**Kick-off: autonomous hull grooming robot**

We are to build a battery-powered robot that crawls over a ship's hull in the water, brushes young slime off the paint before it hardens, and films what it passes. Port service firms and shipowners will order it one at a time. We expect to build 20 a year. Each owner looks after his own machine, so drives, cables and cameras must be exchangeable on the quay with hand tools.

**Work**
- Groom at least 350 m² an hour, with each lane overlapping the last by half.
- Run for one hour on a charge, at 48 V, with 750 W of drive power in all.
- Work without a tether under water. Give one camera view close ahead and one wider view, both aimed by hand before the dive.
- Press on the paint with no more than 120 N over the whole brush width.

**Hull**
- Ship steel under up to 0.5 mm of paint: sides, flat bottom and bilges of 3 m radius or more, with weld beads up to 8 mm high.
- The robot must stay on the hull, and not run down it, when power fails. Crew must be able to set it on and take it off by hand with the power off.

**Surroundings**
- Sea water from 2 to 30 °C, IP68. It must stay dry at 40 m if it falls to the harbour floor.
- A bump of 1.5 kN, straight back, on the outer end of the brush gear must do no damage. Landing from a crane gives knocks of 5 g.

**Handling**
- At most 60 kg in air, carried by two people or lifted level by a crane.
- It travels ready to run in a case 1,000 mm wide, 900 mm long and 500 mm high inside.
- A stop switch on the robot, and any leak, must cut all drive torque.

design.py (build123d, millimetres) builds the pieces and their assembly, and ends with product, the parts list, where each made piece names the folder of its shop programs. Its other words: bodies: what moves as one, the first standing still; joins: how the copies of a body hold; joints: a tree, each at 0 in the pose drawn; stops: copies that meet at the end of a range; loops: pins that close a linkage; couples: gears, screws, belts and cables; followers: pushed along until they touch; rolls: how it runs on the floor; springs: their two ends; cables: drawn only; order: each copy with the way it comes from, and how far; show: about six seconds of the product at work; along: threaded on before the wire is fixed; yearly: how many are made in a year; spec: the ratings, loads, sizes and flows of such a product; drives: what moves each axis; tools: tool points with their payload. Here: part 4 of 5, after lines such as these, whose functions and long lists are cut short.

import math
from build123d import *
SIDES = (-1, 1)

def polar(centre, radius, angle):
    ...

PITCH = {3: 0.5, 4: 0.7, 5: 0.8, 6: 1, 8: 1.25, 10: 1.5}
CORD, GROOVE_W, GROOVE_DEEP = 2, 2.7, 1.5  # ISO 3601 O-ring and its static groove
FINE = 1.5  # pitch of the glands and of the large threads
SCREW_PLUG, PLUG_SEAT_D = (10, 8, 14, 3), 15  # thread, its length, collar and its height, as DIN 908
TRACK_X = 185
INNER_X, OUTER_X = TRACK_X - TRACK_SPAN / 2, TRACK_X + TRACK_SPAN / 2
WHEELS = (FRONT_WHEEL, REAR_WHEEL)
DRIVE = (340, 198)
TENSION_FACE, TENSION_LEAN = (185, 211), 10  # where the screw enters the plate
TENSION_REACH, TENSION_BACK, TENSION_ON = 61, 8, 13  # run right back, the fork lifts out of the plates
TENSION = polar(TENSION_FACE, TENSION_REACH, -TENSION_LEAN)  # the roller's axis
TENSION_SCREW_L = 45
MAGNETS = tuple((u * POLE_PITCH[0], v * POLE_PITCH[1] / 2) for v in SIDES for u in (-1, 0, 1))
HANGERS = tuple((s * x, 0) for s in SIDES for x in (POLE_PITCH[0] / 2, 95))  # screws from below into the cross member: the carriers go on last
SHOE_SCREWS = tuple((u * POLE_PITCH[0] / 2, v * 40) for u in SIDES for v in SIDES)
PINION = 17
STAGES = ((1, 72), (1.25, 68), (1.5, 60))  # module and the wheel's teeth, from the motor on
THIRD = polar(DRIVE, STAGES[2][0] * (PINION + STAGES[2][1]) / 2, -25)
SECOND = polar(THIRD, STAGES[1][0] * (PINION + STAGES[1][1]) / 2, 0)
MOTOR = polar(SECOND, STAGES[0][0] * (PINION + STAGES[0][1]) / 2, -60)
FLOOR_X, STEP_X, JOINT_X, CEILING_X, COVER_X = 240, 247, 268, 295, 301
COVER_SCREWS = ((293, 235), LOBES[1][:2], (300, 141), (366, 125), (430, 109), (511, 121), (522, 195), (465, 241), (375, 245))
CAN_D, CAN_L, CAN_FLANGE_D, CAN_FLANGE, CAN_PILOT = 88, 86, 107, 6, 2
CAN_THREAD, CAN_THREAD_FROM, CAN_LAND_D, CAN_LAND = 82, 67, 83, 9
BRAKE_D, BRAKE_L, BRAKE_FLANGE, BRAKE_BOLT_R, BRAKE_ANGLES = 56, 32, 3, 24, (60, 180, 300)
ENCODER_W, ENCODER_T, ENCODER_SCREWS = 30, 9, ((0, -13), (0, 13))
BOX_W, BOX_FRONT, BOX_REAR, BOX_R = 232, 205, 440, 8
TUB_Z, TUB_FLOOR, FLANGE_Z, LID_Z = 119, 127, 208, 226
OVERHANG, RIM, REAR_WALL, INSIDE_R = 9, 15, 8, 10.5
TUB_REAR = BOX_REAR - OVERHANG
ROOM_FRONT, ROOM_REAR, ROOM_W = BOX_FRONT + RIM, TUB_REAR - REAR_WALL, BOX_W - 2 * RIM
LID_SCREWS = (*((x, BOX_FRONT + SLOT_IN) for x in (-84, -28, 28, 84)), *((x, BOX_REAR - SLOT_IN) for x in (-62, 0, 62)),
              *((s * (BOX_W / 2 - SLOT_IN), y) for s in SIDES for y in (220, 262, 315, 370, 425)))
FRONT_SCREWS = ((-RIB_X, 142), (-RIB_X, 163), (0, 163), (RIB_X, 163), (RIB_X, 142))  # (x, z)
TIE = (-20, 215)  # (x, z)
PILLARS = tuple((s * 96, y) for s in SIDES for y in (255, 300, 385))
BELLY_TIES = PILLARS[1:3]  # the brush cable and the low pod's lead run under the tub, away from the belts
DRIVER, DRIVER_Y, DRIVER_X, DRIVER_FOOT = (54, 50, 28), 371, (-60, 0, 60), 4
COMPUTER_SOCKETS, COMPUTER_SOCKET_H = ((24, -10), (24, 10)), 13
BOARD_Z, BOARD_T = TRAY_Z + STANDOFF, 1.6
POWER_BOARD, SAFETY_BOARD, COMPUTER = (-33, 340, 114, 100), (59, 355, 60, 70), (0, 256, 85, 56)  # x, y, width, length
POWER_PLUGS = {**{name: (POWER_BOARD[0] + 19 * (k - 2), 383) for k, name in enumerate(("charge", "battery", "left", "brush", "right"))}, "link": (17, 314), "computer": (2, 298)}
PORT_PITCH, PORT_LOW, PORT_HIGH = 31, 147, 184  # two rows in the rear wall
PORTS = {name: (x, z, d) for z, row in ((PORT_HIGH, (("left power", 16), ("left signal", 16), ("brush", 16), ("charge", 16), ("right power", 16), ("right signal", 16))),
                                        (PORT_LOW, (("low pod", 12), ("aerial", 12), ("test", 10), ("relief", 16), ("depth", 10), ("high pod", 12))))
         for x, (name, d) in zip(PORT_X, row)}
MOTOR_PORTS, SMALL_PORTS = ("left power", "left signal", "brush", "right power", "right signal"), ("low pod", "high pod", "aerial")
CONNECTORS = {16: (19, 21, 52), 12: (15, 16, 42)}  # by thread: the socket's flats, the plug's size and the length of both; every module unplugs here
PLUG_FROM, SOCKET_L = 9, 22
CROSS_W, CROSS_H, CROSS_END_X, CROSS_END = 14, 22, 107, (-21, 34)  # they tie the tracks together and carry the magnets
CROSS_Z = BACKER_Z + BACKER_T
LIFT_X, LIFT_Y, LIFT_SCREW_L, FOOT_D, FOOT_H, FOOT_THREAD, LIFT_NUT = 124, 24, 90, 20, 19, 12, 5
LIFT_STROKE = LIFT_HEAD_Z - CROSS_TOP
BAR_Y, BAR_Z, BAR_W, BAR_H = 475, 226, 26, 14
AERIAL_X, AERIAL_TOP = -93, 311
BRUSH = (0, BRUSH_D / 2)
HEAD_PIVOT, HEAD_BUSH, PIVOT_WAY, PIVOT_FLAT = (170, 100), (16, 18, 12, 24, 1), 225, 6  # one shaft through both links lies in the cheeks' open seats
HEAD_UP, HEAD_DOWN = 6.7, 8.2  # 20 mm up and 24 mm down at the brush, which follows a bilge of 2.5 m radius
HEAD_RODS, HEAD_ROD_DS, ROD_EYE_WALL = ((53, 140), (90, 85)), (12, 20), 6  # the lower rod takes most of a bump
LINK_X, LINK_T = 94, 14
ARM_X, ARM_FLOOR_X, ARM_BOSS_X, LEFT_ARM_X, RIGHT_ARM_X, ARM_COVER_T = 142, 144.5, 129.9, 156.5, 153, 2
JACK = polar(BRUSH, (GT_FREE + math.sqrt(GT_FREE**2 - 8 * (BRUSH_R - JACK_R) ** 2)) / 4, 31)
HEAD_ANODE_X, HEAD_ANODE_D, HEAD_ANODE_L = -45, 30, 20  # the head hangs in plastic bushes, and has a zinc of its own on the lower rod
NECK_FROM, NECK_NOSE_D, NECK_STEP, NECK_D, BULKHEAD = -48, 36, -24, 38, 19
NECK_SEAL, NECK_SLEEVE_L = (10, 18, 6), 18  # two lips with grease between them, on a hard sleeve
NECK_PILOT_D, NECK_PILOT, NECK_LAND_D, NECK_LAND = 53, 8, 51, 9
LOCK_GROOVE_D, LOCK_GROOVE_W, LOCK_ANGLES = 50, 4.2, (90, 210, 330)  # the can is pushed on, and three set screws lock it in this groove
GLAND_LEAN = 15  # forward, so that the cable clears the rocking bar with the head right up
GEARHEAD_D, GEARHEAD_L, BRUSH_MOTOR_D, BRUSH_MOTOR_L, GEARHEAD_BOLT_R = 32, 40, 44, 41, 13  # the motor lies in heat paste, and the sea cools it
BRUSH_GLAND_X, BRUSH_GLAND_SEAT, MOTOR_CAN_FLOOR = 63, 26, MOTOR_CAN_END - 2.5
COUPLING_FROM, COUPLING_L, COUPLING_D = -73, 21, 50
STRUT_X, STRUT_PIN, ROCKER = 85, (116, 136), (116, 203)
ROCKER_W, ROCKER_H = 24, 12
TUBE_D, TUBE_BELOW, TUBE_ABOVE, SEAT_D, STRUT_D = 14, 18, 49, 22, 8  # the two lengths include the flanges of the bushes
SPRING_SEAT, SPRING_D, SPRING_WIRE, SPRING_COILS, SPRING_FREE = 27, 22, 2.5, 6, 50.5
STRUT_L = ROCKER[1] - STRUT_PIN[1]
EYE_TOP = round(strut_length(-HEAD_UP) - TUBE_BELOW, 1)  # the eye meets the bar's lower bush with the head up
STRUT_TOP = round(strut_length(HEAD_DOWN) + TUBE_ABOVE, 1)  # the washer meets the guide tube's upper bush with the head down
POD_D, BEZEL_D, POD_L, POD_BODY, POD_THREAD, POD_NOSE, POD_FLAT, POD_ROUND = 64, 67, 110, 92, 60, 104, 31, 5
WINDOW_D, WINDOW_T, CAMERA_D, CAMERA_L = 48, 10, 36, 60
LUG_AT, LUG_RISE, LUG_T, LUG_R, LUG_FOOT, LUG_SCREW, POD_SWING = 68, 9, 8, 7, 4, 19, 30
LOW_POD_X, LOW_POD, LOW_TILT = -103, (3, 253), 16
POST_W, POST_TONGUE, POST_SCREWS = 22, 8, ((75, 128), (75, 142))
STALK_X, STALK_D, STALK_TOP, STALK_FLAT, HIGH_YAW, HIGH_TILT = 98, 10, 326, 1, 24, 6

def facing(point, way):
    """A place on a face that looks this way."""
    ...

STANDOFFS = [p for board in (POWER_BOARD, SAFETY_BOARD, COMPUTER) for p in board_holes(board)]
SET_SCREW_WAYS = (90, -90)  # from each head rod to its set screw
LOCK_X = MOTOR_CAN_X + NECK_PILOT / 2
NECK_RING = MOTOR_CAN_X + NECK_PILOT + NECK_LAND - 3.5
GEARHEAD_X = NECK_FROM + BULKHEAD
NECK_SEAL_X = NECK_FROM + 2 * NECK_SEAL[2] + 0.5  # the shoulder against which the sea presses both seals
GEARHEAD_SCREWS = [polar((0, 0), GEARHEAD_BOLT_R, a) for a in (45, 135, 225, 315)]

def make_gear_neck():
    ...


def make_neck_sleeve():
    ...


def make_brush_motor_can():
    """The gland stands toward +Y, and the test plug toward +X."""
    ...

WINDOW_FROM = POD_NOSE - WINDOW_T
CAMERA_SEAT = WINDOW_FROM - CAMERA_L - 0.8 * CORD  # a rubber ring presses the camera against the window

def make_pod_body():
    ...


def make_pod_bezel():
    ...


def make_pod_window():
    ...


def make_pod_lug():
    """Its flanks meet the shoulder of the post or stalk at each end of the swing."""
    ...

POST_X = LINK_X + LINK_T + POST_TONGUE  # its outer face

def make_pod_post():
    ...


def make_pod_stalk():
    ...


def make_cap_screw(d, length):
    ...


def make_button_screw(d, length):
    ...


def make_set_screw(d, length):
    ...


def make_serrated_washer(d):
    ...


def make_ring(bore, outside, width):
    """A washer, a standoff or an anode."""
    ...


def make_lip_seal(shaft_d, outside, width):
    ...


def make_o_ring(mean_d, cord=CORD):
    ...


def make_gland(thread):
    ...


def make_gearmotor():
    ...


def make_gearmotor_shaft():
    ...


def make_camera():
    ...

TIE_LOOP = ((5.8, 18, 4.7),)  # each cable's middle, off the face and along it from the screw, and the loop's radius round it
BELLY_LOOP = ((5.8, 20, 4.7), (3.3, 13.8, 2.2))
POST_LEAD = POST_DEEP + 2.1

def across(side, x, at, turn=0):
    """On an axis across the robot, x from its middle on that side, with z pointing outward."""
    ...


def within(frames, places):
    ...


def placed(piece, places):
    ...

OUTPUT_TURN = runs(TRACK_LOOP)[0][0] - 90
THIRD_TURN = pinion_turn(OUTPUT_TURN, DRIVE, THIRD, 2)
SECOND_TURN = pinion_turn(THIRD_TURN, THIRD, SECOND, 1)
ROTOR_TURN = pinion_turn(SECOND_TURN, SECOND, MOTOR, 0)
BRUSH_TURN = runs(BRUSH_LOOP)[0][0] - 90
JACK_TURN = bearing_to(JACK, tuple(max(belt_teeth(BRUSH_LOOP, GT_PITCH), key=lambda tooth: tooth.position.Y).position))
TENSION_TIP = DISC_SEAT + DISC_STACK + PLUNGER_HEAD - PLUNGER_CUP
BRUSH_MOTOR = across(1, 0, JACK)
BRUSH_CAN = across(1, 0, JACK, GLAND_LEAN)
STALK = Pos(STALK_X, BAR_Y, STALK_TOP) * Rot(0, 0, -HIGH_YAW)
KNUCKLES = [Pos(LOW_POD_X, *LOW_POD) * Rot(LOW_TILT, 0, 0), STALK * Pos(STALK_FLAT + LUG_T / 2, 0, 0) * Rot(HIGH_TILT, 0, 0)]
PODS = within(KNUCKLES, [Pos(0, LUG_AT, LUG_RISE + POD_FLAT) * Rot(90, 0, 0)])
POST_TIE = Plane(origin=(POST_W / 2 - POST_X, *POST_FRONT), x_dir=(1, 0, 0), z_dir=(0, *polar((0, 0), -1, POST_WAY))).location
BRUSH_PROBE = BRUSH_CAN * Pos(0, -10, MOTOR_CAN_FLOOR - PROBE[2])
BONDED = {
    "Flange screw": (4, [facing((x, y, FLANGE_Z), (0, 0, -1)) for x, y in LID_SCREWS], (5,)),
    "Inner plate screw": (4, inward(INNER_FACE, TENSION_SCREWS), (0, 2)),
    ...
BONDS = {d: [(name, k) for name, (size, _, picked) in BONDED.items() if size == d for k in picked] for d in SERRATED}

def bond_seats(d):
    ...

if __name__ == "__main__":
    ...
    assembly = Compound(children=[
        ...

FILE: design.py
        BRUSH_MOTOR * make_gear_neck(),  # Gear neck-1
        *placed(make_lip_seal(*NECK_SEAL), [BRUSH_MOTOR * Pos(0, 0, NECK_SEAL_X - k * NECK_SEAL[2]) * Rot(180, 0, 0) for k in (0, 1)]),  # Neck seal
        across(1, COUPLING_FROM + COUPLING_L + 1, JACK) * make_neck_sleeve(),  # Neck sleeve-1
        BRUSH_MOTOR * Pos(0, 0, NECK_RING) * make_o_ring(NECK_LAND_D - GROOVE_DEEP),  # Neck O-ring-1
        BRUSH_MOTOR * Pos(0, 0, GEARHEAD_X) * make_gearmotor(),  # Brush motor-1
        across(1, GEARHEAD_X, JACK, JACK_TURN) * make_gearmotor_shaft(),  # Brush motor shaft-1
        *placed(make_cap_screw(3, 25), within([BRUSH_MOTOR], [Pos(x, y, NECK_FROM) * Rot(180, 0, 0) for x, y in GEARHEAD_SCREWS])),  # Gearhead screw
        BRUSH_CAN * make_brush_motor_can(),  # Brush motor can-1
        *placed(make_set_screw(4, 4), [BRUSH_CAN * Rot(0, 0, a) * facing((LOCK_GROOVE_D / 2 + 4, 0, LOCK_X), (1, 0, 0)) for a in LOCK_ANGLES]),  # Can lock screw
        BRUSH_CAN * facing((0, BRUSH_GLAND_SEAT, BRUSH_GLAND_X), (0, 1, 0)) * make_gland(16),  # Brush gland-1
        across(1, -POST_X, LOW_POD) * make_pod_post(),  # Pod post-1
        *placed(make_button_screw(5, 20), [across(-1, POST_X, at) for at in POST_SCREWS]),  # Post screw
        STALK * make_pod_stalk(),  # Pod stalk-1
        *placed(make_pod_lug(), within(KNUCKLES, [Plane.YZ.location])),  # Pod lug
        *placed(make_ring(5.3, 11, 1.2), within(KNUCKLES, [facing((LUG_T / 2, 0, 0), (1, 0, 0))])),  # Clamp washer
        *placed(make_button_screw(5, 16), within(KNUCKLES, [facing((LUG_T / 2 + 1.2, 0, 0), (1, 0, 0))])),  # Clamp screw
        *placed(make_button_screw(4, 12), within(KNUCKLES, [facing((0, s * LUG_SCREW, LUG_RISE - LUG_FOOT), (0, 0, -1)) for s in SIDES])),  # Lug screw
        *placed(make_pod_body(), PODS),  # Pod body
        *placed(make_camera(), within(PODS, [(0, 0, WINDOW_FROM - CAMERA_L)])),  # Camera
        *placed(make_o_ring(30), within(PODS, [(0, 0, CAMERA_SEAT + 0.4 * CORD)])),  # Camera buffer
        *placed(make_pod_window(), within(PODS, [(0, 0, WINDOW_FROM)])),  # Pod window
        *placed(make_o_ring(WINDOW_D - GROOVE_DEEP), within(PODS, [(0, 0, WINDOW_FROM + WINDOW_T / 2)])),  # Window O-ring
        *placed(make_pod_bezel(), PODS),  # Pod bezel
        *placed(make_serrated_washer(4), bond_seats(4)),  # Small bond washer
        *placed(make_serrated_washer(5), bond_seats(5)),  # Bond washer
        *placed(make_serrated_washer(6), bond_seats(6)),  # Large bond washer
    ])


# ---- The product
HANDS, ENDS = (("left", -1), ("right", 1)), (("front", -1), ("rear", 1))
X_AXIS, UP, DOWN, FRONT, REAR, LEFT, RIGHT = [1, 0, 0], [0, 0, 1], [0, 0, -1], [0, -1, 0], [0, 1, 0], [-1, 0, 0], [1, 0, 0]
PUSH, PULL, LIFT_OUT = ([0, *polar((0, 0), 1, angle - TENSION_LEAN)] for angle in (0, 180, 90))  # the tensioner's ways
AL, SHEET_AL, STAINLESS, GEAR_STEEL, ACETAL = "aluminium 6061-T6", "aluminium 5052-H32", "stainless steel 316", "case-hardening steel 16MnCr5", "acetal (POM)"


def on(side, name, count=1, *which):
    """The copies of a piece that has this many on each side; which picks some of them, from 0."""
    return [f"{name}-{(side > 0) * count + k + 1}" for k in which or range(count)]


def one(side, name, count=1, which=0):
    return on(side, name, count, which)[0]


def every(name, count):
    return [f"{name}-{k + 1}" for k in range(count)]


BOND_WASHERS = {4: "Small bond washer", 5: "Bond washer", 6: "Large bond washer"}


def bonds(name, side=0):
    """The serrated washers under these screws, on one side or on both."""
    d, places, _ = BONDED[name]
    return [f"{BOND_WASHERS[d]}-{n + 1}" for n, (screw, k) in enumerate(BONDS[d]) if screw == name and side * (2 * k + 1 - len(places)) >= 0]


def thread(d, pitch, start, end, male):
    return {"male": male, "d": d, "pitch": pitch, "from": list(start), "to": list(end)}


def axial(d, pitch, z0, z1, male):
    return thread(d, pitch, (0, 0, z0), (0, 0, z1), male)


def made(names, material, finish, **more):
    return {name: {"folder": name.lower().replace(" ", "_"), "material": material, "finish": finish, **more} for name in names}


def bought(what, material, finish, grams, **more):
    return {"bought": what, "material": material, "finish": finish, "grams": grams, **more}


def a4(what):
    return {"bought": what, "material": STAINLESS, "finish": "stainless steel"}


def rubber(what, grams):
    return bought(what, "rubber NBR", "black rubber", grams)


def gland(d, finish, grams):
    return bought(f"cable gland M{d} x 1.5, nylon, IP68, with O-ring", "PA6", finish, grams, threads=[axial(d, FINE, 0, -8, True)])


def fitting(what, d, finish, grams):
    return bought(what, STAINLESS, finish, grams, threads=[axial(d, FINE, 0, -REAR_WALL, True)])


def connector(name, d, contacts, grams):
    what = f"keyed underwater connector M{d}, {contacts}, 30 bar"
    return {f"{name} socket": bought(f"bulkhead socket of a {what}, with O-ring and leads", AL, "black", grams, threads=[axial(d, FINE, 0, -REAR_WALL, True), axial(d, FINE, SOCKET_L, PLUG_FROM, True)]),
            f"{name} plug": bought(f"moulded cable plug of a {what}", "TPU", "black plastic", grams, threads=[axial(d, FINE, PLUG_FROM, SOCKET_L, False)])}


def shoulder_screw(length):
    return bought(f"shoulder screw 8 x {length}, M6, ISO 7379, A4", STAINLESS, "stainless steel", 14, threads=[axial(6, 1, 0, -11, True)])


def bush(size, grams):
    return bought(f"flanged plain bush {size}, ISO 3547, for sea water, swells under 0.1%", "PPS with fibre and solid lubricant", "dark grey plastic", grams)


def key(size, grams):
    return bought(f"parallel key DIN6885 A {size}, stainless", STAINLESS, "stainless steel", grams)


TRACK_MOTOR = "frameless torque motor 70 x 10, bore 40, 48 V, 0.75 N m, Hall sensors"
BRAKE = "spring-applied brake 1 N m, 24 V 9 W, bore 8, 56 x 32, flange"
ENCODER = "optical kit encoder 5 V, 1024 lines, bore 8"
GEARMOTOR = "brushless planetary gear motor 48 V 250 W, 21 to 1, 480 rpm, 4.3 N m, Hall sensors"
LEAD_CONNECTOR = "keyed wire-to-wire connector, 12 crimp contacts of 8 A at 3 mm pitch, latching"
BLUE = "#1690d0 plastic"

pieces = {  # all aluminium is anodised and sealed, with its fits and threads masked
    **made(("Tub", "Front plate", "Cheek", "Tub spacer", "Top bar", "Deck", "Tension plate", "Tension fork", "Left gear case", "Right gear case", "Left gear cover",
            "Right gear cover", "Bearing cap", "Rotor hub", "Rocking bar", "Guide tube", "Head link", "Left arm", "Right arm", "Plain collar", "Ribbed collar", "Motor mount",
            "Cross rod", "Wheel axle", "Head rod", "Lower rod", "Pivot shaft", "Brush shaft", "Journal sleeve", "Gear neck", "Brush motor can", "Jack eccentric"), AL, "aluminium"),
    **made(("Pod post", "Pod lug"), AL, "#3a3c40 paint"),
    **made(["Cross member"], AL, "aluminium", threads=[thread(10, PITCH[10], (s * LIFT_X, LIFT_Y, CROSS_H), (s * LIFT_X, LIFT_Y, 0), False) for s in SIDES]),
    **made(["Motor can"], AL, "aluminium", threads=[axial(CAN_THREAD, FINE, CAN_L - CAN_LAND, CAN_THREAD_FROM, False)]),
    **made(["Can cap"], AL, "aluminium", threads=[axial(CAN_THREAD, FINE, CAN_THREAD_FROM + 1.5, CAN_L - CAN_LAND - 2.5, True)]),
    **made(["Strut eye"], STAINLESS, "stainless steel", threads=[axial(6, 1, EYE_TOP, EYE_TOP - 14, False)]),
    **made(["Grey cover"], AL, "#454b53 paint"),
    **made(["Drive pulley"], "aluminium 6063-T6", "aluminium"),
    **made(("Inner plate", "Outer plate", "Tray", "Arm cover"), SHEET_AL, "aluminium"),
    **made(("Axle spacer", "Roller axle", "Output shaft", "Seal sleeve", "Neck sleeve", "Tension plunger", "Jack shaft", "Pod stalk"), STAINLESS, "stainless steel"),
    **made(["Strut rod"], STAINLESS, "stainless steel", threads=[axial(6, 1, EYE_TOP - 12, EYE_TOP - 1.5, True), axial(6, 1, STRUT_TOP + 9, STRUT_TOP + 1.5, True)]),
    **made(["Strut spring"], "stainless steel 304", "stainless steel"),
    **made(["Magnet backer"], "mild steel S235", "black paint"),
    **made(("Rotor shaft", "Second shaft", "Third shaft", "First wheel", "Second wheel", "Output wheel"), GEAR_STEEL, "steel"),
    **made(("Track wheel", "Tension roller", "Brush hub"), ACETAL, "black plastic"),
    **made(["Pod body"], ACETAL, "black plastic", threads=[axial(POD_THREAD, FINE, POD_NOSE, POD_BODY + 3, True)]),
    **made(["Pod bezel"], AL, "black", threads=[axial(POD_THREAD, FINE, POD_BODY + 0.2, POD_NOSE - 3, False)]),
    **made(["Pod window"], "acrylic", "clear"),
    **made(["Slide shoe"], "HDPE", "white plastic"),
    **made(("Left lead duct", "Right lead duct"), "PA12", "white plastic"),
    **made(["Coupling"], "brass C360", "brass"),
    **made(["Battery pad"], "foam", "black foam"),
    **made(("Power board", "Safety board"), "FR4", "green"),
    # Screws go in with medium threadlocker; the jacks' have it in nut and foot, and grease elsewhere. Those of bond washers and fixed anodes stay bare, for contact.
    # The brush's end screws are locked too, and carry no torque: keys drive the rollers. Wet keys and sleeves are bedded in jointing compound.
    **{name: a4(what) for name, what in {
        "Flange screw": "ISO4762 M4x25", "Driver screw": "ISO4762 M3x8", "Tray screw": "ISO4762 M4x10", "Board screw": "ISO4762 M3x6", "Tie screw": "ISO7380 M3x6",
        "Front screw": "ISO7380 M5x20", "Cheek screw": "ISO7380 M5x20", "Spacer screw": "ISO4762 M6x30", "Member screw": "ISO7380 M6x20", "Bar screw": "ISO7380 M5x16",
        "Bar nut": "ISO7040 M8", "Inner rod screw": "ISO7380 M5x16", "Outer rod screw": "ISO7380 M5x16", "Inner plate screw": "ISO7380 M4x16", "Outer plate screw": "ISO7380 M4x16",
        "Axle screw": "ISO7380 M8x20", "Shoe screw": "ISO7380 M4x20", "Handle screw": "ISO4762 M6x25", "Anode screw": "ISO7380 M5x45", "Eye nut": "ISO7040 M10",
        "Cover dowel": "ISO2338 3x12", "Cover screw": "ISO4762 M4x35", "Case screw": "ISO4762 M5x35", "Case nut": "ISO7040 M5", "Bearing cap screw": "ISO7380 M4x12",
        "Can screw": "ISO4762 M4x12", "Brake screw": "ISO4762 M3x40", "Encoder screw": "ISO4762 M3x12", "Strut washer": "ISO7089 M6", "Strut nut": "ISO7040 M6",
        "Rod set screw": "ISO4026 M5x6", "Arm screw": "ISO7380 M6x30", "End screw": "ISO7380 M8x20", "Coupling screw": "ISO4026 M5x16",
        "Hanger screw": "ISO4762 M5x25", "Jack screw": "ISO4762 M10x90", "Jack nut": "ISO4035 M10", "Anode set screw": "ISO4026 M5x6", "Eccentric screw": "ISO4026 M4x5", "Can lock screw": "ISO4026 M4x4",
        "Cheek dowel": "ISO2338 6x16", "Foot dowel": "ISO2338 6x16", "Foot screw": "ISO4762 M5x35", "Pivot screw": "ISO4762 M5x25", "Bar anode screw": "ISO7380 M5x20",
        "Mount screw": "ISO4762 M4x16", "Post screw": "ISO7380 M5x20", "Clamp screw": "ISO7380 M5x16", "Lug screw": "ISO7380 M4x12", "Standoff": "STANDOFF M3x8"}.items()},
    **{f"{where} bearing {ring}": {"bought": f"BEARING {size}", "material": "bearing steel 100Cr6", "finish": "steel"} for ring in ("inner", "outer")  # all behind the seals, and with two of their own
       for size, places in ((6004, ("Output",)), (6900, ("Gear", "Rotor"))) for where in places},
    "Tension screw": {"bought": "ISO4026 M8x45", "material": "brass CW617N", "finish": "brass"},
    "Tension nut": {"bought": "ISO4032 M8", "material": "brass CW617N", "finish": "brass"},
    "Disc springs": bought("stack of 6 disc springs DIN 2093 B 20 x 10.2 x 0.8 in series, 748 N, stainless", "stainless spring steel 301", "stainless steel", 9),
    **{name: bought(f"serrated lock washer DIN6798 A M{d}, A4", STAINLESS, "stainless steel", {4: 0.13, 5: 0.25, 6: 0.33}[d]) for d, name in BOND_WASHERS.items()},
    "Gearhead screw": bought("sealing cap screw M3 x 25, A4, O-ring under the head", STAINLESS, "stainless steel", 1.8, threads=[axial(3, 0.5, 0, -25, True)]),
    "Axle washer": bought("heavy washer DIN6340 M8, 23 x 4, A4", STAINLESS, "stainless steel", 11),
    "End anode": bought("shaft end anode 42 x 10, zinc on a cast-in steel washer, for M8", "zinc", "zinc", 88),
    "Thrust washer": bought("thrust washer 8 x 15 x 0.5, for sea water", "PPS with fibre and solid lubricant", "dark grey plastic", 0.1),
    "Jack foot": bought("swivel thrust pad 20 x 19, M10 socket, A4, with a plastic sole", STAINLESS, "stainless steel", 15, threads=[axial(10, 1.5, 0, -FOOT_THREAD, False)]),
    "Clamp washer": bought("conical spring washer DIN6796 M5, A4, pressed flat", STAINLESS, "stainless steel", 0.7),
    "Bar pin": shoulder_screw(12), "Strut pin": shoulder_screw(16),
    "Pivot bush": bush("8 x 10 x 10", 0.6), "Strut bush": bush("8 x 10 x 10", 0.6), "Brush bush": bush("35 x 39 x 16", 8), "Jack bush": bush("10 x 12 x 17", 1),
    "Wheel bush": bush("20 x 23 x 21.5", 4), "Output bush": bush("20 x 23 x 21.5", 4), "Head bush": bush("16 x 18 x 12", 1.5),
    "First key": key("4 x 4 x 10", 1), "Second key": key("5 x 5 x 12", 2), "Output key": key("6 x 6 x 14", 4), "Pulley key": key("6 x 6 x 32", 9),
    "Brake key": key("2 x 2 x 8", 0.3), "Brush key": key("8 x 7 x 20", 8), "Jack key": key("3 x 3 x 8", 0.5),
    "Circlip": bought("shaft circlip DIN 471 20 x 1.2, stainless", "stainless spring steel 301", "stainless steel", 1.3, flexible=True),
    "Cover cord": rubber("O-ring 253.6 x 3.53 NBR 70", 10), "Case O-ring": rubber("O-ring 215 x 2 NBR 70", 3), "Can O-ring": rubber("O-ring 85 x 2 NBR 70", 1),
    "Cap O-ring": rubber("O-ring 79 x 2 NBR 70", 1), "Neck O-ring": rubber("O-ring 47 x 2 NBR 70", 0.6), "Window O-ring": rubber("O-ring 44 x 2 NBR 70", 0.6),
    "Grommet": rubber("split cable grommet 5 x 8 x 11, for 2 mm sheet", 0.4), "Roller buffer": rubber("O-ring 30 x 3.53 NBR 70", 1), "Camera buffer": rubber("O-ring 28 x 2 NBR 70", 0.4),
    "Output seal": rubber("rotary shaft seal 25 x 35 x 7, pressure type 5 bar, stainless spring", 7), "Neck seal": rubber("rotary shaft seal 10 x 18 x 6, pressure type 5 bar, stainless spring", 2),
    "Track belt": bought("timing belt T10, 85 wide, endless, 1330 long, high-flex stainless cords, notched guide rib 12 x 8, 3 mm grip backing", "TPU", "#c8622c rubber", 950, flexible=True),
    "Brush belt": bought("timing belt 5GT, 9 wide, endless, 345 long, polyurethane", "TPU", "black rubber", 10, flexible=True),
    "Brush pulley": bought("timing pulley 5GT, 32 teeth, 9 mm belt, bore 30, keyway, two flanges, anodised", AL, "aluminium", 36),
    "Jack pulley": bought("timing pulley 5GT, 20 teeth, 9 mm belt, bore 10, keyway, no flanges, anodised", AL, "aluminium", 14),
    "White roller": bought("tufted roller brush 145 x 282, white nylon 0.4 on a PE core", "nylon bristles", "#dcdcda plastic", 760),
    "Blue roller": bought("tufted roller brush 145 x 282, blue nylon 0.3 on a PE core", "nylon bristles", "#0c1c52 plastic", 760),
    "Magnet": bought("neodymium block magnet N52, 60 x 50 x 15, epoxy coated", "neodymium", "black", 337),
    "Magnet potting": bought("potting epoxy, marine grade", "epoxy", "black", 5),
    "Handle": bought("arch handle 112, aluminium, counterbored for M6", AL, "aluminium", 100),
    "Anode": bought("zinc anode 15 x 26, bore 5.5", "zinc", "zinc", 28),
    "Bar anode": bought("zinc anode 12 x 10, bore 5.5", "zinc", "zinc", 6),
    "Head anode": bought("zinc collar anode 30 x 20, bore 20, tapped M5", "zinc", "zinc", 54,
                         threads=[thread(5, 0.8, (HEAD_ANODE_D / 2, 0, HEAD_ANODE_L / 2), (HEAD_ROD_DS[1] / 2, 0, HEAD_ANODE_L / 2), False)]),
    "Eye bolt": bought("eye bolt DIN580 M10, 230 kg, stainless A4", STAINLESS, "stainless steel", 100, threads=[axial(10, 1.5, 0, -17, True)]),
    "Line ring": bought("screw link ring 35 x 5, stainless A4", STAINLESS, "stainless steel", 20),
    "Drive gland": gland(20, BLUE, 12), "Brush gland": gland(16, BLUE, 8), "Small gland": gland(12, "black plastic", 4),
    **connector("Motor", 16, "12 contacts, three of them for 15 A", 16), **connector("Small", 12, "6 contacts or coaxial", 9),
    "Stop switch": fitting("sealed rotary stop switch M16, latching, 30 V 2 A, 30 bar", 16, "#c0281e plastic", 30),
    "Main switch": fitting("sealed rotary main switch M16, 60 V 1 A, 30 bar", 16, "black plastic", 30),
    "Charge socket": fitting("bulkhead socket M16 for charger or tether, 60 V 10 A and Ethernet, 30 bar, with cap", 16, "stainless steel", 35),
    "Relief valve": fitting("pressure relief valve M16, opens at 0.7 bar from inside, tight to 30 bar from outside", 16, "stainless steel", 35),
    "Depth sensor": fitting("depth sensor 30 bar, M10, 5 V, I2C", 10, "stainless steel", 15),
    "Test plug": fitting("vacuum test plug M10 with O-ring", 10, "stainless steel", 15),
    "Drive test plug": bought("screw plug M10, A4, hexagon socket, O-ring under the collar", STAINLESS, "stainless steel", 8, threads=[axial(SCREW_PLUG[0], FINE, 0, -SCREW_PLUG[1], True)]),
    "Lead plug": bought(f"plug of a {LEAD_CONNECTOR}", "PA6", "black plastic", 3), "Lead socket": bought(f"socket of a {LEAD_CONNECTOR}", "PA6", "black plastic", 3),
    "Aerial": bought("potted stub aerial 2.4 GHz, M8 stud", "PA6", "dark grey plastic", 15, threads=[axial(8, 1.25, 0, -BAR_H - 10, True)]),
    "Cable tie": bought("screw-mount cable tie 4.8, nylon", "PA6", "black plastic", 0.5), "Belly tie": bought("screw-mount cable tie 4.8, nylon", "PA6", "black plastic", 0.6),
    "Post tie": bought("cable tie 2.5, nylon", "PA6", "black plastic", 0.3),
    **{name: bought("leak probe, two electrodes, self-adhesive", "FR4", "white plastic", 1) for name in ("Leak probe", "Drive probe", "Brush probe", "Pod probe")},
    "Pod wick": bought("cotton wick tape 3 x 1.5", "cotton", "white plastic", 0.2),
    "Battery": bought("lithium-ion battery pack 13S3P, 48 V 15 Ah, with protection board, thermistor and switch lead", "lithium cells in shrink sleeve", "#2850a0 plastic", 3100),
    "Motor driver": bought("brushless servo driver 48 V 15 A, CAN, 24 V safe torque off, Hall and encoder inputs, brake output, keyed sockets", AL, "black", 95),
    "Computer": bought("single-board computer 5 V 8 W with CAN, USB, Ethernet, gyro and attitude sensor", "FR4", "green", 70),
    "Camera": bought("camera module 36 x 60 with lamp ring, USB 2.0, 5 V 2 W", AL, "black", 70),
    "Stator": bought(TRACK_MOTOR, "laminated silicon steel and copper", "copper", 195),
    "Rotor": bought(TRACK_MOTOR, "steel ring with neodymium magnets", "nickel", 72),
    "Brake": bought(BRAKE, "mild steel S235", "zinc steel", 350, threads=[thread(3, 0.5, (x, y, BRAKE_L), (x, y, BRAKE_L - 7), False) for x, y in ENCODER_SCREWS]),
    "Brake disc": bought(BRAKE, "steel hub, aluminium disc with linings", "black", 25),
    "Encoder": bought(ENCODER, "PC", "black plastic", 12), "Encoder hub": bought(ENCODER, AL, "aluminium", 3),
    "Brush motor": bought(GEARMOTOR, "steel", "steel", 520, threads=[thread(3, 0.5, (x, y, 0), (x, y, 8), False) for x, y in GEARHEAD_SCREWS]),
    "Brush motor shaft": bought(GEARMOTOR, STAINLESS, "stainless steel", 16),
}

bodies = {"frame": ["Tub-1"]}
joints, couples, joins, loops, stops, springs, followers, drives = ([] for _ in range(8))


def joint(name, kind, parent, copies, at, axis=X_AXIS, **more):
    bodies[name] = copies
    joints.append({"name": name, "type": kind, "on": parent, "moves": name, "at": list(at), "axis": list(axis), **more})


def join(kind, first, second):
    joins.extend([a, b, kind] for a, b in zip(first, second * len(first) if len(second) == 1 else second))


joint("head", "hinge", "frame",
      [*every("Head link", 2), "Head rod-1", "Lower rod-1", *every("Rod set screw", 6), "Left arm-1", "Right arm-1", "Arm cover-1", "Brush belt-1", *every("Arm screw", 4),
       "Head anode-1", "Anode set screw-1", "Jack eccentric-1", "Eccentric screw-1", *bonds("Mount screw"), *every("Can lock screw", len(LOCK_ANGLES)),
       *every("Brush bush", 2), "Jack bush-1", *every("Head bush", 2), *(one(s, "Pivot bush", 2, 1) for s in SIDES), "Motor mount-1", *every("Mount screw", 4), "Gear neck-1", *every("Neck seal", 2), "Neck O-ring-1",
       "Brush motor-1", *every("Gearhead screw", 4), "Brush motor can-1", "Brush gland-1", "Drive test plug-3", "Brush probe-1", "Pod post-1", "Post tie-1", *every("Post screw", 2), "Clamp washer-1", "Clamp screw-1"],
      (0, *HEAD_PIVOT), range=[-HEAD_UP, HEAD_DOWN], holds_by="load")  # the hull lifts it against the struts' springs; it droops below 0 only on a convex hull, or off the hull
joint("brush", "hinge", "head",
      ["Brush shaft-1", *every("Brush key", 8), *every("White roller", 2), "Blue roller-1", *every("Brush hub", 6), *every("Journal sleeve", 2), "Plain collar-1", "Ribbed collar-1",
       *every("Roller buffer", 2), *every("End anode", 2), *every("End screw", 2), "Brush pulley-1"], (0, *BRUSH))
joint("jack shaft", "hinge", "head", ["Jack shaft-1", "Jack key-1", "Jack pulley-1", "Coupling-1", *every("Coupling screw", 2), "Brush motor shaft-1", "Neck sleeve-1"], (-ARM_X, *JACK))
joint("rocking bar", "hinge", "frame", ["Rocking bar-1", *every("Guide tube", 2), *every("Strut bush", 4), *every("Bar pin", 2), *(one(s, "Thrust washer", 2) for s in SIDES),
                                        "Bar anode-1", "Bar anode screw-1"], (0, *ROCKER))
couples.append({"follows": "jack shaft", "drive": "brush", "between": ["Jack pulley-1", "Brush pulley-1"], "belt": "Brush belt-1"})
# The brush sweeps rearward, so that its friction eases the head: 2.3 N m for the bristles, 1.9 for the water and 1 for bushes and seals at 300 rpm.
drives.append({"joint": "brush", "by": ["Brush motor-1", "Brush motor shaft-1"], "rated": 6.5, "peak": 10, "speed": 1800, "brake": False})  # 4.3 N m x 1.6 x 0.95
stops += [{"joint": "head", "at": -HEAD_UP, "between": ["Strut eye-1", "Strut bush-1"]}, {"joint": "head", "at": HEAD_DOWN, "between": ["Strut washer-1", "Strut bush-2"]}]
join("press", every("Standoff", len(STANDOFFS)), ["Tray-1"])
join("press", every("Guide tube", 2), ["Rocking bar-1"])
join("press", [*every("Brush bush", 2), "Jack bush-1", *every("Neck seal", 2)], ["Left arm-1", "Right arm-1", "Jack eccentric-1", "Gear neck-1", "Gear neck-1"])
join("press", every("Cheek dowel", 4), ["Front plate-1"])
join("glue", ["Neck sleeve-1", "Brush probe-1"], ["Brush motor shaft-1", "Brush motor can-1"])
join("glue", [*every("Pod probe", 2), *every("Pod wick", 2)], [*every("Camera", 2), *every("Pod probe", 2)])
join("tie", ["Post tie-1"], ["Pod post-1"])
join("glue", [*every("Leak probe", 4), "Battery pad-1", "Jack pulley-1"], ["Tub-1", "Tub-1", "Grey cover-1", "Grey cover-1", "Battery-1", "Jack shaft-1"])
join("linked", ["Line ring-1"], ["Eye bolt-1"])

for (hand, side), knuckle, base, support, tilt in zip((("low", -1), ("high", 1)), KNUCKLES, ("head", "frame"), ("Pod post-1", "Pod stalk-1"), (0, HIGH_TILT)):
    joint(f"{hand} pod", "hinge", base, [*(one(side, n) for n in ("Pod lug", "Pod body", "Pod probe", "Pod wick", "Camera buffer", "Camera", "Pod window", "Window O-ring", "Pod bezel")), *on(side, "Lug screw", 2), one(side, "Small gland")],
          knuckle.position, Plane(knuckle).x_dir, range=[-POD_SWING - tilt, POD_SWING - tilt], holds_by=[one(side, "Pod lug"), support])
    stops += [{"joint": f"{hand} pod", "at": s * POD_SWING - tilt, "between": [one(side, "Pod lug"), support]} for s in SIDES]

for hand, side in HANDS:
    case, cover, belt = f"{hand.title()} gear case-1", f"{hand.title()} gear cover-1", one(side, "Track belt")
    output = [*(one(side, n) for n in ("Output shaft", "Output wheel", "Output key", "Drive pulley", "Pulley key", "Output bearing inner", "Seal sleeve")), *on(side, "Circlip", 2), one(side, "Gear bearing inner", 5, 4)]
    joint(f"{hand} track", "hinge", "frame", output, (side * TRACK_X, *DRIVE))
    joint(f"{hand} third shaft", "hinge", "frame", [*(one(side, n) for n in ("Third shaft", "Second wheel", "Second key")), *on(side, "Gear bearing inner", 5, 1, 3)], (side * JOINT_X, *THIRD))
    joint(f"{hand} second shaft", "hinge", "frame", [*(one(side, n) for n in ("Second shaft", "First wheel", "First key")), *on(side, "Gear bearing inner", 5, 0, 2)], (side * JOINT_X, *SECOND))
    joint(f"{hand} rotor", "hinge", "frame", [*(one(side, n) for n in ("Rotor shaft", "Rotor hub", "Rotor", "Brake disc", "Brake key", "Encoder hub")), *on(side, "Rotor bearing inner", 2)], (side * OUTER_X, *MOTOR))
    for follower, leader, pinion, wheel, (_, teeth) in zip(("rotor", "second shaft", "third shaft"), ("second shaft", "third shaft", "track"), ("Rotor shaft", "Second shaft", "Third shaft"),
                                                           ("First wheel", "Second wheel", "Output wheel"), STAGES):
        couples.append({"follows": f"{hand} {follower}", "drive": f"{hand} {leader}", "ratio": -teeth / PINION, "between": [one(side, pinion), one(side, wheel)]})
    # 0.75 N m x 59.8 x 0.9; the driver's 15 A limits the peak
    drives.append({"joint": f"{hand} track", "by": [one(side, "Stator"), one(side, "Rotor")], "rated": 40, "peak": 80, "speed": 300, "brake": True})
    for k, (end, at) in enumerate(zip(("front", "rear"), WHEELS)):
        joint(f"{hand} {end} wheel", "hinge", "frame", [one(side, "Track wheel", 2, k), *on(side, "Wheel bush", 4, k, k + 2)], (side * TRACK_X, *at))
        couples.append({"follows": f"{hand} {end} wheel", "drive": f"{hand} track", "between": [one(side, "Track wheel", 2, k), one(side, "Drive pulley")], "belt": belt})
        join("press", on(side, "Wheel bush", 4, k, k + 2), on(side, "Track wheel", 2, k))
        screw, nut, foot = (one(side, f"Jack {part}", 2, k) for part in ("screw", "nut", "foot"))
        member, turns = f"Cross member-{k + 1}", 360 * LIFT_STROKE / PITCH[10]
        joint(f"{hand} {end} jack", "screw", "frame", [screw, nut, foot], (side * LIFT_X, at[0] + LIFT_Y, CROSS_Z), DOWN, pitch=PITCH[10], range=[0, turns], holds_by=[nut, member])
        stops += [{"joint": f"{hand} {end} jack", "at": angle, "between": [copy, member]} for angle, copy in ((0, nut), (turns, screw))]
    screw, nut, plate = (one(side, f"Tension {part}") for part in ("screw", "nut", "plate"))
    taut = 360 * TENSION_ON / PITCH[8]
    joint(f"{hand} tension screw", "screw", "frame", [screw], (side * TRACK_X, *TENSION_FACE), PUSH, pitch=PITCH[8],
          range=[-360 * TENSION_SCREW_L / PITCH[8], taut], after={f"{hand} tension nut": taut}, holds_by=[screw, plate], comes_out=True)
    joint(f"{hand} tension nut", "screw", f"{hand} tension screw", [nut], (side * TRACK_X, *TENSION_FACE), PULL, pitch=PITCH[8],
          range=[0, 360 * (TENSION_TIP + TENSION_SCREW_L) / PITCH[8]], holds_by=[nut, plate], comes_out=True)
    stops.append({"joint": f"{hand} tension nut", "at": 0, "between": [nut, plate]})
    joint(f"{hand} tensioner", "slide", "frame", [one(side, n) for n in ("Tension fork", "Roller axle", "Disc springs", "Tension plunger")], (side * TRACK_X, *TENSION), PUSH,
          range=[-TENSION_BACK, TENSION_ON])
    joint(f"{hand} tension roller", "hinge", f"{hand} tensioner", on(side, "Tension roller"), (side * TRACK_X, *TENSION))
    followers.append({"joint": f"{hand} tensioner", "between": [one(side, "Tension plunger"), one(side, "Tension screw")], "pushed": True})  # the belt's pull, not the screw, brings the fork back
    couples.append({"follows": f"{hand} tension roller", "drive": f"{hand} track", "between": [one(side, "Tension roller"), one(side, "Drive pulley")], "belt": belt,
                    "crossed": True})
    joint(f"{hand} strut", "slide", "rocking bar", [*(one(side, n) for n in ("Strut eye", "Strut rod", "Strut washer", "Strut nut", "Strut pin")), one(side, "Thrust washer", 2, 1)], (side * STRUT_X, *ROCKER), UP,
          range=[STRUT_L + TUBE_ABOVE - STRUT_TOP, STRUT_L - TUBE_BELOW - EYE_TOP])
    loops.append({"between": [f"{hand} strut", "head"], "at": [side * LINK_X, *STRUT_PIN], "axis": X_AXIS})
    springs.append({"copy": one(side, "Strut spring"), "from": [f"{hand} strut", [side * STRUT_X, STRUT_PIN[0], STRUT_PIN[1] + SPRING_SEAT]],
                    "to": ["rocking bar", [side * STRUT_X, ROCKER[0], ROCKER[1] - ROCKER_H / 2]]})
    join("press", [*on(side, "Output seal", 2), one(side, "Output bearing outer"), *on(side, "Gear bearing outer", 5, 0, 1), *on(side, "Cover dowel", 2)], [case])
    join("press", on(side, "Gear bearing outer", 5, 2, 3, 4), [cover])
    join("press", on(side, "Output bush"), on(side, "Bearing cap"))
    join("press", on(side, "Strut bush", 2), ["Rocking bar-1", one(side, "Guide tube")])
    join("press", [*on(side, "Rotor bearing inner", 2), one(side, "Rotor hub")], on(side, "Rotor shaft"))
    join("press", [one(side, n) for n in ("First wheel", "Second wheel", "Output wheel", "Roller axle")], [one(side, n) for n in ("Second shaft", "Third shaft", "Output shaft", "Tension fork")])
    join("press", [*on(side, "Pivot bush", 2), one(side, "Head bush"), one(side, "Foot dowel")], [one(side, n) for n in ("Cheek", "Head link", "Head link", "Cheek")])
    join("glue", [one(side, n) for n in ("Stator", "Rotor", "Encoder hub", "Seal sleeve")], [one(side, n) for n in ("Motor can", "Rotor hub", "Rotor shaft", "Output shaft")])
    join("glue", on(side, "Drive probe", 2), [case, one(side, "Motor can")])
    join("glue", on(side, "Magnet", len(MAGNETS)), on(side, "Magnet backer"))
    join("glue", on(side, "Magnet potting", len(MAGNETS)), on(side, "Magnet", len(MAGNETS)))
    join("snap", on(side, "Circlip", 2), on(side, "Output shaft"))


def put(copies, way=None, travel=60, **more):
    step = {"put": [copies] if isinstance(copies, str) else copies, **more}
    return {**step, "from": list(way), "travel": travel} if way else step


def group(name, *steps):
    return {"group": name, "steps": list(steps)}


def radial(turn):
    return [0, *polar((0, 0), 1, turn)]


def rings(side, name, count, *which):
    """One step for each ball bearing: its two rings."""
    return [[one(side, f"{name} bearing {ring}", count, k) for ring in ("inner", "outer")] for k in which]


def drive_steps(hand, side):
    out, inn = [side, 0, 0], [-side, 0, 0]
    return [
        group(f"{hand} rotor set", put(on(side, "Rotor shaft")), put(*rings(side, "Rotor", 2, 0), inn, 90), put(on(side, "Rotor hub"), inn, 85), put(on(side, "Rotor"), inn, 75),
              put(*rings(side, "Rotor", 2, 1), inn), put(on(side, "Brake key"), radial(ROTOR_TURN), 10)),
        group(f"{hand} cap", put(on(side, "Can cap")), put(on(side, "Cap O-ring"), out, 20)),
        group(f"{hand} motor", put(on(side, "Motor can")), put(on(side, "Drive probe", 2, 1), inn), put(on(side, "Stator"), out, 35), put(f"@{hand} rotor set", out, 85), put(on(side, "Brake") + on(side, "Brake disc"), inn),
              put(on(side, "Brake screw", 3), inn), put(on(side, "Encoder") + on(side, "Encoder hub"), inn, 25), put(on(side, "Encoder screw", 2), inn, 25), put(f"@{hand} cap", inn, 25)),
        *[group(f"{hand} {wheel.lower()}", put(on(side, shaft)), put(on(side, key_name), radial(turn), 10), put(on(side, wheel), way, 45))
          for shaft, key_name, wheel, turn, way in (("Second shaft", "First key", "First wheel", SECOND_TURN, inn), ("Third shaft", "Second key", "Second wheel", THIRD_TURN, out),
                                                    ("Output shaft", "Output key", "Output wheel", OUTPUT_TURN, out))],
        group(f"{hand} cover", put(f"{hand.title()} gear cover-1"), *[put(pair, inn, 30) for pair in rings(side, "Gear", 5, 2, 3, 4)], put(on(side, "Drive gland", 2), UP, 20), put(on(side, "Drive test plug"), out, 20)),
        *[group(f"{hand} {lead} lead", put(on(side, "Lead plug", 2, k)), put(on(side, "Lead socket", 2, k), UP, 15)) for k, lead in enumerate(("power", "signal"))],
        group(f"{hand} drive", put(f"{hand.title()} gear case-1"),
              *[put(pair, out, 40) for pair in rings(side, "Output", 1, 0) + rings(side, "Gear", 5, 0, 1)], put(on(side, "Cover dowel", 2), out, 15),
              put(on(side, "Can O-ring"), inn, 25), put(f"@{hand} motor", inn, 50), put(bonds("Can screw", side), inn, 100), put(on(side, "Can screw", 4), inn, 100), put(on(side, "Drive probe", 2, 0), out, 40),
              put(f"@{hand} output wheel", out, 150), put(f"@{hand} first wheel", out), put(f"@{hand} second wheel", out),
              put(f"{hand.title()} lead duct-1", out, 40), *[put(f"@{hand} {lead} lead", out, 20) for lead in ("power", "signal")],
              put(on(side, "Case O-ring"), out, 35), put(f"@{hand} cover", out, 35), put(bonds("Cover screw", side), out, 15), put(on(side, "Cover screw", len(COVER_SCREWS)), out, 45),
              put(on(side, "Seal sleeve"), inn, 115), *[put(seal, inn, 115) for seal in on(side, "Output seal", 2, 1, 0)],
              put(on(side, "Outer plate"), inn, 115), put(bonds("Case screw", side), out, 50), put(on(side, "Case screw", 4), out, 80), put(bonds("Case nut", side), inn, 20), put(on(side, "Case nut", 4), inn, 20),
              put(on(side, "Eye bolt"), out, 25), put(on(side, "Eye nut"), inn, 20),
              put(on(side, "Circlip", 2, 1), inn, 85), put(on(side, "Pulley key"), radial(OUTPUT_TURN), 10), put(on(side, "Drive pulley"), inn, 110), put(on(side, "Circlip", 2, 0), inn, 45))]


def frame_steps(hand, side):
    out, inn = [side, 0, 0], [-side, 0, 0]
    return [
        group(f"{hand} bearing cap", put(on(side, "Bearing cap")), put(on(side, "Output bush"), out, 25)),
        group(f"{hand} deck", put(on(side, "Deck")), put(on(side, "Handle"), UP, 20), put(on(side, "Handle screw", 2), UP, 70)),
        group(f"{hand} fork", put(on(side, "Tension fork")), put(on(side, "Tension roller"), PUSH), put(on(side, "Roller axle"), out, 100),
              put(on(side, "Disc springs"), PULL, 20), put(on(side, "Tension plunger"), PULL, 20)),
        *[group(f"{hand} wheel {k + 1}", put(on(side, "Track wheel", 2, k)), put(on(side, "Wheel bush", 4, k), out, 25), put(on(side, "Wheel bush", 4, k + 2), inn, 25)) for k in (0, 1)],
        group(f"{hand} frame", put(on(side, "Inner plate")), put(f"@{hand} bearing cap", inn, 15), put(bonds("Bearing cap screw", side), out, 20), put(on(side, "Bearing cap screw", 4), out, 20),
              put(on(side, "Cross rod", 3) + on(side, "Wheel axle", 2) + on(side, "Tension plate"), out, 20), put(f"@{hand} deck", out, 20), put(bonds("Inner rod screw", side) + bonds("Inner plate screw", side), inn, 25),
              put(on(side, "Inner rod screw", 5) + on(side, "Inner plate screw", 2) + on(side, "Axle washer", 4, 0, 1), inn, 25), put(on(side, "Axle screw", 4, 0, 1), inn, 25))]


def carrier_steps(end, side):
    return group(f"{end} carrier", put(on(side, "Magnet backer")), put(on(side, "Magnet", len(MAGNETS), 0, 1, 2), FRONT), put(on(side, "Magnet", len(MAGNETS), 3, 4, 5), REAR),
                 put(on(side, "Slide shoe"), DOWN, 20), put(on(side, "Magnet potting", len(MAGNETS)), in_place="poured"), put(on(side, "Shoe screw", len(SHOE_SCREWS)), UP, 25))


def track_steps(hand, side):
    out = [side, 0, 0]
    return [put(on(side, "Axle spacer", 4, 0, 1), out, 100), *[put(f"@{hand} wheel {k}", out, 100) for k in (1, 2)], put(on(side, "Axle spacer", 4, 2, 3), out, 15),
            put(on(side, "Track belt"), out, 100), put(f"@{hand} drive", out, 120), put(bonds("Outer rod screw", side), out, 70),
            put(on(side, "Outer rod screw", 4) + on(side, "Outer plate screw", 2) + on(side, "Axle washer", 4, 2, 3) + on(side, "Anode"), out, 70),
            put(on(side, "Axle screw", 4, 2, 3) + on(side, "Anode screw"), out, 70), put(f"@{hand} fork", path=[[TENSION_BACK * v for v in PULL], [80 * v for v in LIFT_OUT]]),
            put(on(side, "Tension screw"), PULL, 40), put(on(side, "Tension nut"), PULL, 35)]


def pod_steps(hand, side, pod):
    forward, under = Plane(pod).z_dir, -Plane(pod).y_dir
    return [group(f"{hand} window", put(on(side, "Pod window")), put(on(side, "Window O-ring"), forward, 15)),
            group(f"{hand} camera set", put(on(side, "Camera")), put(on(side, "Pod probe"), -forward, 15), put(on(side, "Camera buffer"), -forward, 15), put(on(side, "Pod wick"), -forward, 80)),
            group(f"{hand} camera", put(on(side, "Pod body")), put(f"@{hand} camera set", forward, 100), put(f"@{hand} window", forward, 20), put(on(side, "Pod bezel"), forward, 25),
                  put(on(side, "Small gland"), -forward, 15), put(on(side, "Pod lug"), under, 15), put(on(side, "Lug screw", 2), under, 20))]


def pin_steps(hand, side):
    """Each shoulder screw takes its thrust washer before it goes in."""
    return [group(f"{hand} {pin.lower()}", put(on(side, pin)), put(on(side, "Thrust washer", 2, k), [-side, 0, 0], 30)) for k, pin in enumerate(("Bar pin", "Strut pin"))]


SOCKETS, PLUGS = ([*every(f"Motor {part}", len(MOTOR_PORTS)), *every(f"Small {part}", len(SMALL_PORTS))] for part in ("socket", "plug"))
order = [
    *[step for hand, side in HANDS for step in drive_steps(hand, side) + frame_steps(hand, side) + pin_steps(hand, side)],
    *[carrier_steps(end, side) for end, side in ENDS], *pod_steps("low", -1, PODS[0]), *pod_steps("high", 1, PODS[1]),
    group("electronics", put("Tray-1"), put("Grommet-1", UP, 10), put(every("Standoff", len(STANDOFFS)), DOWN, 15), put(["Power board-1", "Safety board-1", "Computer-1"], UP, 15), put(every("Board screw", len(STANDOFFS)), UP, 25)),
    group("lid", put("Grey cover-1"), put(["Stop switch-1", "Main switch-1"], REAR, 15), put(["Leak probe-3", "Leak probe-4"], DOWN, 80)),
    group("enclosure", put("Tub-1"), put([*SOCKETS, "Relief valve-1", "Charge socket-1", "Depth sensor-1", "Test plug-1"], REAR, 25),
          put([*every("Motor driver", 3), *every("Leak probe", 2)], UP, 110), put(every("Driver screw", 6), UP, 110), put("Battery-1", UP, 110), put("Battery pad-1", UP, 30), put("@electronics", UP, 30),
          put(every("Tray screw", len(PILLARS)), UP, 35), put("Cover cord-1", UP, 20), put("@lid", UP, 30), put(bonds("Flange screw"), DOWN, 110), put(every("Flange screw", len(LID_SCREWS)), DOWN, 110),
          put("Cable tie-1", FRONT, 20), put("Tie screw-1", FRONT, 20), put(every("Belly tie", 2), DOWN, 20), put(["Tie screw-2", "Tie screw-3"], DOWN, 20)),
    group("gear motor", put(["Brush motor-1", "Brush motor shaft-1"]), put("Neck sleeve-1", LEFT, 35)),
    group("brush can", put("Brush motor can-1"), put("Brush probe-1", LEFT), put("Brush gland-1", radial(90 + GLAND_LEAN), 15), put("Drive test plug-3", radial(GLAND_LEAN), 15)),
    group("brush drive", put("Gear neck-1"), put("Neck O-ring-1", RIGHT, 20), put("@gear motor", RIGHT, 105), *[put(seal, LEFT, 30) for seal in every("Neck seal", 2)], put(every("Gearhead screw", 4), LEFT, 45),
          put("@brush can", RIGHT, 45), *[put(f"Can lock screw-{k + 1}", radial(angle + GLAND_LEAN), 10) for k, angle in enumerate(LOCK_ANGLES)],
          put("Motor mount-1", LEFT, 80), put(bonds("Mount screw"), LEFT, 80), put(every("Mount screw", 4), LEFT, 80),
          put("Coupling-1", LEFT, 20), put("Jack shaft-1", LEFT, 20), put(every("Coupling screw", 2), radial(JACK_TURN), 30)),
    group("eccentric", put("Jack eccentric-1"), put("Jack bush-1", RIGHT, 20)),
    *[step for hand, side in HANDS for step in (
        group(f"{hand} link", put(on(side, "Head link")), put(on(side, "Head bush"), [side, 0, 0], 15), put(on(side, "Pivot bush", 2, 1), [-side, 0, 0], 15),
              put(on(side, "Strut eye"), [-side, 0, 0], 15), put(f"@{hand} strut pin", [side, 0, 0], 35), put(on(side, "Strut rod"), UP, 20), put(on(side, "Strut spring"), UP, 125)),
        group(f"{hand} arm", put(f"{hand.title()} arm-1"), put(on(side, "Brush bush"), [-side, 0, 0], 20),
              *([put("@eccentric", RIGHT, 20), put("Eccentric screw-1", UP, 15)] if side < 0 else [])),
        group(f"{hand} cheek", put(on(side, "Cheek")), put(on(side, "Pivot bush", 2, 0), [-side, 0, 0], 15), put(on(side, "Foot dowel"), DOWN, 15)),
        group(f"{hand} roller", put(on(side, "White roller")), put(on(side, "Brush hub", 3, 1), [-side, 0, 0], 50), put(on(side, "Brush hub", 3, 2), [side, 0, 0], 50)))],
    group("middle roller", put("Blue roller-1"), put("Brush hub-1", LEFT, 50), put("Brush hub-4", RIGHT, 50)),
    group("brush axle", put("Brush shaft-1"), put(["Brush key-1", "Brush key-5"], radial(BRUSH_TURN), 10), put("@middle roller", RIGHT, 590), put("Journal sleeve-1", LEFT, 320), put("Journal sleeve-2", RIGHT, 320)),
    group("strut guides", put("Rocking bar-1"), put(every("Guide tube", 2), UP, 30), *[put([one(side, "Strut bush", 2, k) for side in SIDES], way, 15) for k, way in enumerate((DOWN, UP))],
          put("Bar anode-1", REAR, 15), put("Bar anode screw-1", REAR, 25)),
    group("belted pulley", put("Brush pulley-1"), put("Brush belt-1", in_place="wound")),
    group("brush head", put("@brush drive"), put(["Head rod-1", "Lower rod-1"], RIGHT, 160), put("Head anode-1", LEFT, 135), put("Anode set screw-1", DOWN, 15), put("@left link", LEFT, 80), put("@right link", RIGHT, 60),
          *[put([f"Rod set screw-{k + n}" for n in (1, 3, 5)], radial(way), 15) for k, way in enumerate(SET_SCREW_WAYS)], put("Pivot shaft-1", RIGHT, 240),
          put("Pod post-1", LEFT, 20), put(every("Post screw", 2), LEFT, 25), put("Post tie-1", in_place="tied"), put("@strut guides", UP, 105), put(every("Strut washer", 2), UP, 15), put(every("Strut nut", 2), UP, 15),
          put("@brush axle", FRONT), put("@left arm", LEFT, 320), put("@right arm", RIGHT, 320), *[put(one(side, "Brush key", 4, 1), path=[[0, *polar((0, 0), 5, BRUSH_TURN)], [side * 300, 0, 0]]) for side in SIDES], put("Jack key-1", radial(JACK_TURN), 5),
          put("@belted pulley", LEFT, 300), put("Jack pulley-1", LEFT, 20), put("Arm cover-1", LEFT, 290),
          put(on(-1, "Arm screw", 2), LEFT, 30), put(on(1, "Arm screw", 2), RIGHT, 30), put("Plain collar-1", LEFT, 290), put("Ribbed collar-1", RIGHT, 300),
          put([c for s in SIDES for c in on(s, "Brush key", 4, 2, 3)], radial(BRUSH_TURN), 10),
          *[put(copy, [side, 0, 0], travel) for hand, side in HANDS for copy, travel in ((f"@{hand} roller", 280), (on(side, "Roller buffer"), 20), (on(side, "End anode"), 20), (on(side, "End screw"), 40))]),
    group("front wall", put("Front plate-1"), *[put(on(side, "Cheek dowel", 2), [side, 0, 0], 15) for side in SIDES]),
    put("@enclosure"), put("@front wall", FRONT, 20), put(bonds("Front screw"), FRONT, 25), put(every("Front screw", len(FRONT_SCREWS)), FRONT, 25),
    *[put(copies, [side, 0, 0], 25) for hand, side in HANDS for copies in (f"@{hand} cheek", bonds("Cheek screw", side), on(side, "Cheek screw", 2) + on(side, "Tub spacer", 2))],
    put("@left frame", LEFT, 30), put(bonds("Spacer screw", -1), LEFT, 130), put(on(-1, "Spacer screw", 2), LEFT, 130),
    put(every("Cross member", 2), DOWN, 30), put(every("Foot screw", 2), DOWN, 45), put("Top bar-1", RIGHT, 30),
    put(bonds("Member screw", -1) + bonds("Bar screw", -1), LEFT, 120), put(on(-1, "Member screw", 4) + on(-1, "Bar screw", 2), LEFT, 120),
    put("@right frame", RIGHT, 30), put(bonds("Spacer screw", 1) + bonds("Member screw", 1) + bonds("Bar screw", 1), RIGHT, 130),
    put(on(1, "Spacer screw", 2) + on(1, "Member screw", 4) + on(1, "Bar screw", 2), RIGHT, 130),
    *[step for hand, side in HANDS for step in track_steps(hand, side)],
    put("@brush head", path=[[24 * v for v in radial(PIVOT_WAY)], [0, -120, 0]]), put(every("Pivot screw", 2), radial(PIVOT_WAY), 35),
    *[put(f"@{hand} bar pin", [side, 0, 0], 30) for hand, side in HANDS],
    put(["Aerial-1", "Pod stalk-1"], UP, 30), put(every("Bar nut", 2), DOWN, 15),
    *[step for hand, side, knuckle in zip(("low", "high"), SIDES, KNUCKLES) for step in (put(f"@{hand} camera", Plane(knuckle).z_dir, 30), *[put(on(side, n), Plane(knuckle).x_dir, 20) for n in ("Clamp washer", "Clamp screw")])],
    put(PLUGS, REAR, 20), put(every("Jack screw", 4), UP, 280), put(every("Jack nut", 4), DOWN, 40), put(every("Jack foot", 4), DOWN, 40),
    *[put(f"@{end} carrier", DOWN, 30) for end, _ in ENDS], put(every("Hanger screw", 2 * len(HANGERS)), DOWN, 45),
    put("Line ring-1", in_place="opened"),
]


def run(d, *corners, body="frame"):
    """Points along straight runs between corners, each corner bent to a little over three diameters."""
    corners = [Vector(p) for p in corners]
    ways = [(b - a).normalized() for a, b in zip(corners, corners[1:])]
    points = [(corners[0], ways[0])]
    for corner, before, after in zip(corners[1:], ways, ways[1:]):
        reach = 3.3 * d * math.tan(math.radians(before.get_angle(after)) / 2)
        points += [(corner - before * reach, before), (corner + after * reach, after)]
    return [[body, list(at), list(way)] for at, way in (*points, (corners[-1], ways[-1]))]


def cable(d, *corners, finish="black rubber", start=(), body="frame"):
    return {"d": d, "finish": finish, "through": [*start, *run(d, *corners, body=body)]}


def port(name, y):
    return PORTS[name][0], y, PORTS[name][1]


def into_plug(name, y):
    """From a corner behind the enclosure straight into the tail of a plug."""
    return port(name, y), port(name, TUB_REAR + CONNECTORS[PORTS[name][2]][2])


GAP_Y, LOOM_Z = ROOM_REAR - 15, BOARD_Z + 30  # leads rise behind the tray, and cross over the boards
TERMINAL_Z, PLUG_Z, DRIVER_Z = BOARD_Z + BOARD_T + 9, BOARD_Z + BOARD_T + 6, TUB_FLOOR + DRIVER[2] - 6


def down_into(plug):
    return (*plug[:2], LOOM_Z), (*plug[:2], plug[2] if plug[2:] else PLUG_Z)


def rising(name, plug):
    """From a socket in the rear wall up behind the tray, between its neighbours' leads, and down into a plug."""
    x = PORTS[name][0]
    return port(name, ROOM_REAR), port(name, GAP_Y), (x - math.copysign(PORT_PITCH, x), GAP_Y, LOOM_Z), *down_into(plug)


def terminal(name):
    """From a plug on the power board up, and back to the gap."""
    x, y = POWER_PLUGS[name]
    return (x, y, TERMINAL_Z), (x, y, LOOM_Z + 4), (x, GAP_Y + 7, LOOM_Z + 4)


def computer_socket(k, shift):
    return COMPUTER[0] + COMPUTER_SOCKETS[k][0] + shift, COMPUTER[1] + COMPUTER_SOCKETS[k][1], BOARD_Z + BOARD_T + COMPUTER_SOCKET_H


TIED = (TIE[0], BOX_FRONT - TIE_LOOP[0][0], TIE[1] + TIE_LOOP[0][1])
BELLY_RUNS = [(BELLY_TIES[0][0] + along, TUB_Z - off) for off, along, _ in BELLY_LOOP]


def under_tub(k, end):
    """Through both ties under the tub, and on to the rear."""
    x, z = BELLY_RUNS[k]
    return (x, BELLY_TIES[0][1] - 12, z), (x, end, z)


def in_brush_can(u, v, x):
    return list((BRUSH_CAN * Pos(u, v, x)).position)


def pod_lead(hand, pod):
    return [[f"{hand} pod", list((pod * Pos(0, 0, z)).position), list(-Plane(pod).z_dir)] for z in (WINDOW_FROM - CAMERA_L, -24)]


# Rails
#   48 V, 17 A (30 A peak): battery, through main fuse and contactor on the power board, to three fused plugs for the drivers. A second relay first charges the
#     drivers through 47 ohm. The main switch turns the pack's protection board on and off. The two converters have a fuse of their own, and so has the charge
#     socket, whose diode leaves its pins dead in the sea.
#   24 V, 1 A: step-down converter on the power board. Through the safety board's transistor and the stop switch, in series, it becomes the safe line, which alone
#     feeds both relay coils, both brakes and the drivers' safe torque off inputs.
#   5 V, 3 A: step-down converter on the power board, for the computer, both cameras, the safety board and its sensors.
# Track motors, brakes and their leak probes: left and right driver, power cables of 9 mm. Their Hall sensors and encoders: the same drivers, signal cables of 7 mm.
#   Brake, encoder and the can's probe plug into the stator's board, whose two leads pass the duct. Each cable is fed in through its gland, and its crimped contacts are
#   clipped into a socket; the pairs are mated, the cable is drawn back as the cover closes, and the gland is tightened. Motor and cable part there again, without cutting.
# Brush motor, its Hall sensors and leak probe: middle driver, one cable of 9 mm, stripped to its cores inside the can.
# The drivers take CAN and the safe line from the safety board. Cameras, aerial and the tether's Ethernet: computer.
# Depth sensor and eleven leak probes: safety board. The probes lie in parallel. Those of the three drives come in on two cores of each motor's cable, and those
#   of the pods on the two cores of each camera's cable that USB leaves free.
# A stop or a leak drops the safe line: the drivers cut their torque and the brakes close, even with a welded contactor, which then opens without current.
#   The safety board measures both sides of the contactor, and does not start again if it has stayed shut.
cables = [
    cable(9, (-40, *TIED[1:]), (BELLY_RUNS[0][0], *TIED[1:]), (BELLY_RUNS[0][0], TIED[1], 101), *under_tub(0, 440), (PORTS["brush"][0], 548, BELLY_RUNS[0][1]), *into_plug("brush", 548),
          start=[["head", in_brush_can(0, r, BRUSH_GLAND_X), radial(90 + GLAND_LEAN)] for r in (14, 54)]
          + [["head", [57, 77, 222], [-0.2, 0.3, 1]], ["frame", [37, 136, 266], [-0.45, 0.9, 0]], ["frame", list(TIED), LEFT]]),
    *[cable(1.8, (GEARHEAD_X + GEARHEAD_L + BRUSH_MOTOR_L - 4, JACK[0] + u, JACK[1]), in_brush_can(u, 0, BRUSH_GLAND_X), in_brush_can(u, 14, BRUSH_GLAND_X), body="head")
      for u in (-3, -1, 1, 3)],  # three phases and the Hall lead
    cable(1.2, BRUSH_PROBE.position, in_brush_can(0, -10, BRUSH_GLAND_X + 1.6), in_brush_can(0, 14, BRUSH_GLAND_X + 1.6), body="head"),
    cable(4, (-101, 184, 205), (-100, TIED[1], 205), (-96, TIED[1], 110), *under_tub(1, 500), *into_plug("low pod", 500),
          start=[*pod_lead("low", PODS[0]), ["low pod", list((PODS[0] * Pos(0, -27, -39)).position), list(0.5 * Plane(PODS[0]).z_dir - Plane(PODS[0]).y_dir)],
                 ["head", list((POST_TIE * Pos(0, POST_LEAD, 0)).position), list(-Plane(POST_TIE).z_dir)], ["frame", [-103, 112, 184], REAR]]),
    cable(4, (178, 568, 350), (232, 592, 255), (205, 596, 228), (110, 600, 215), *into_plug("high pod", 520), finish="#77736e rubber", start=pod_lead("high", PODS[1])),
    cable(4, (AERIAL_X, BAR_Y, BAR_Z - BAR_H / 2 - 10), (AERIAL_X, BAR_Y, 166), (AERIAL_X, 505, 166), *into_plug("aerial", 505)),
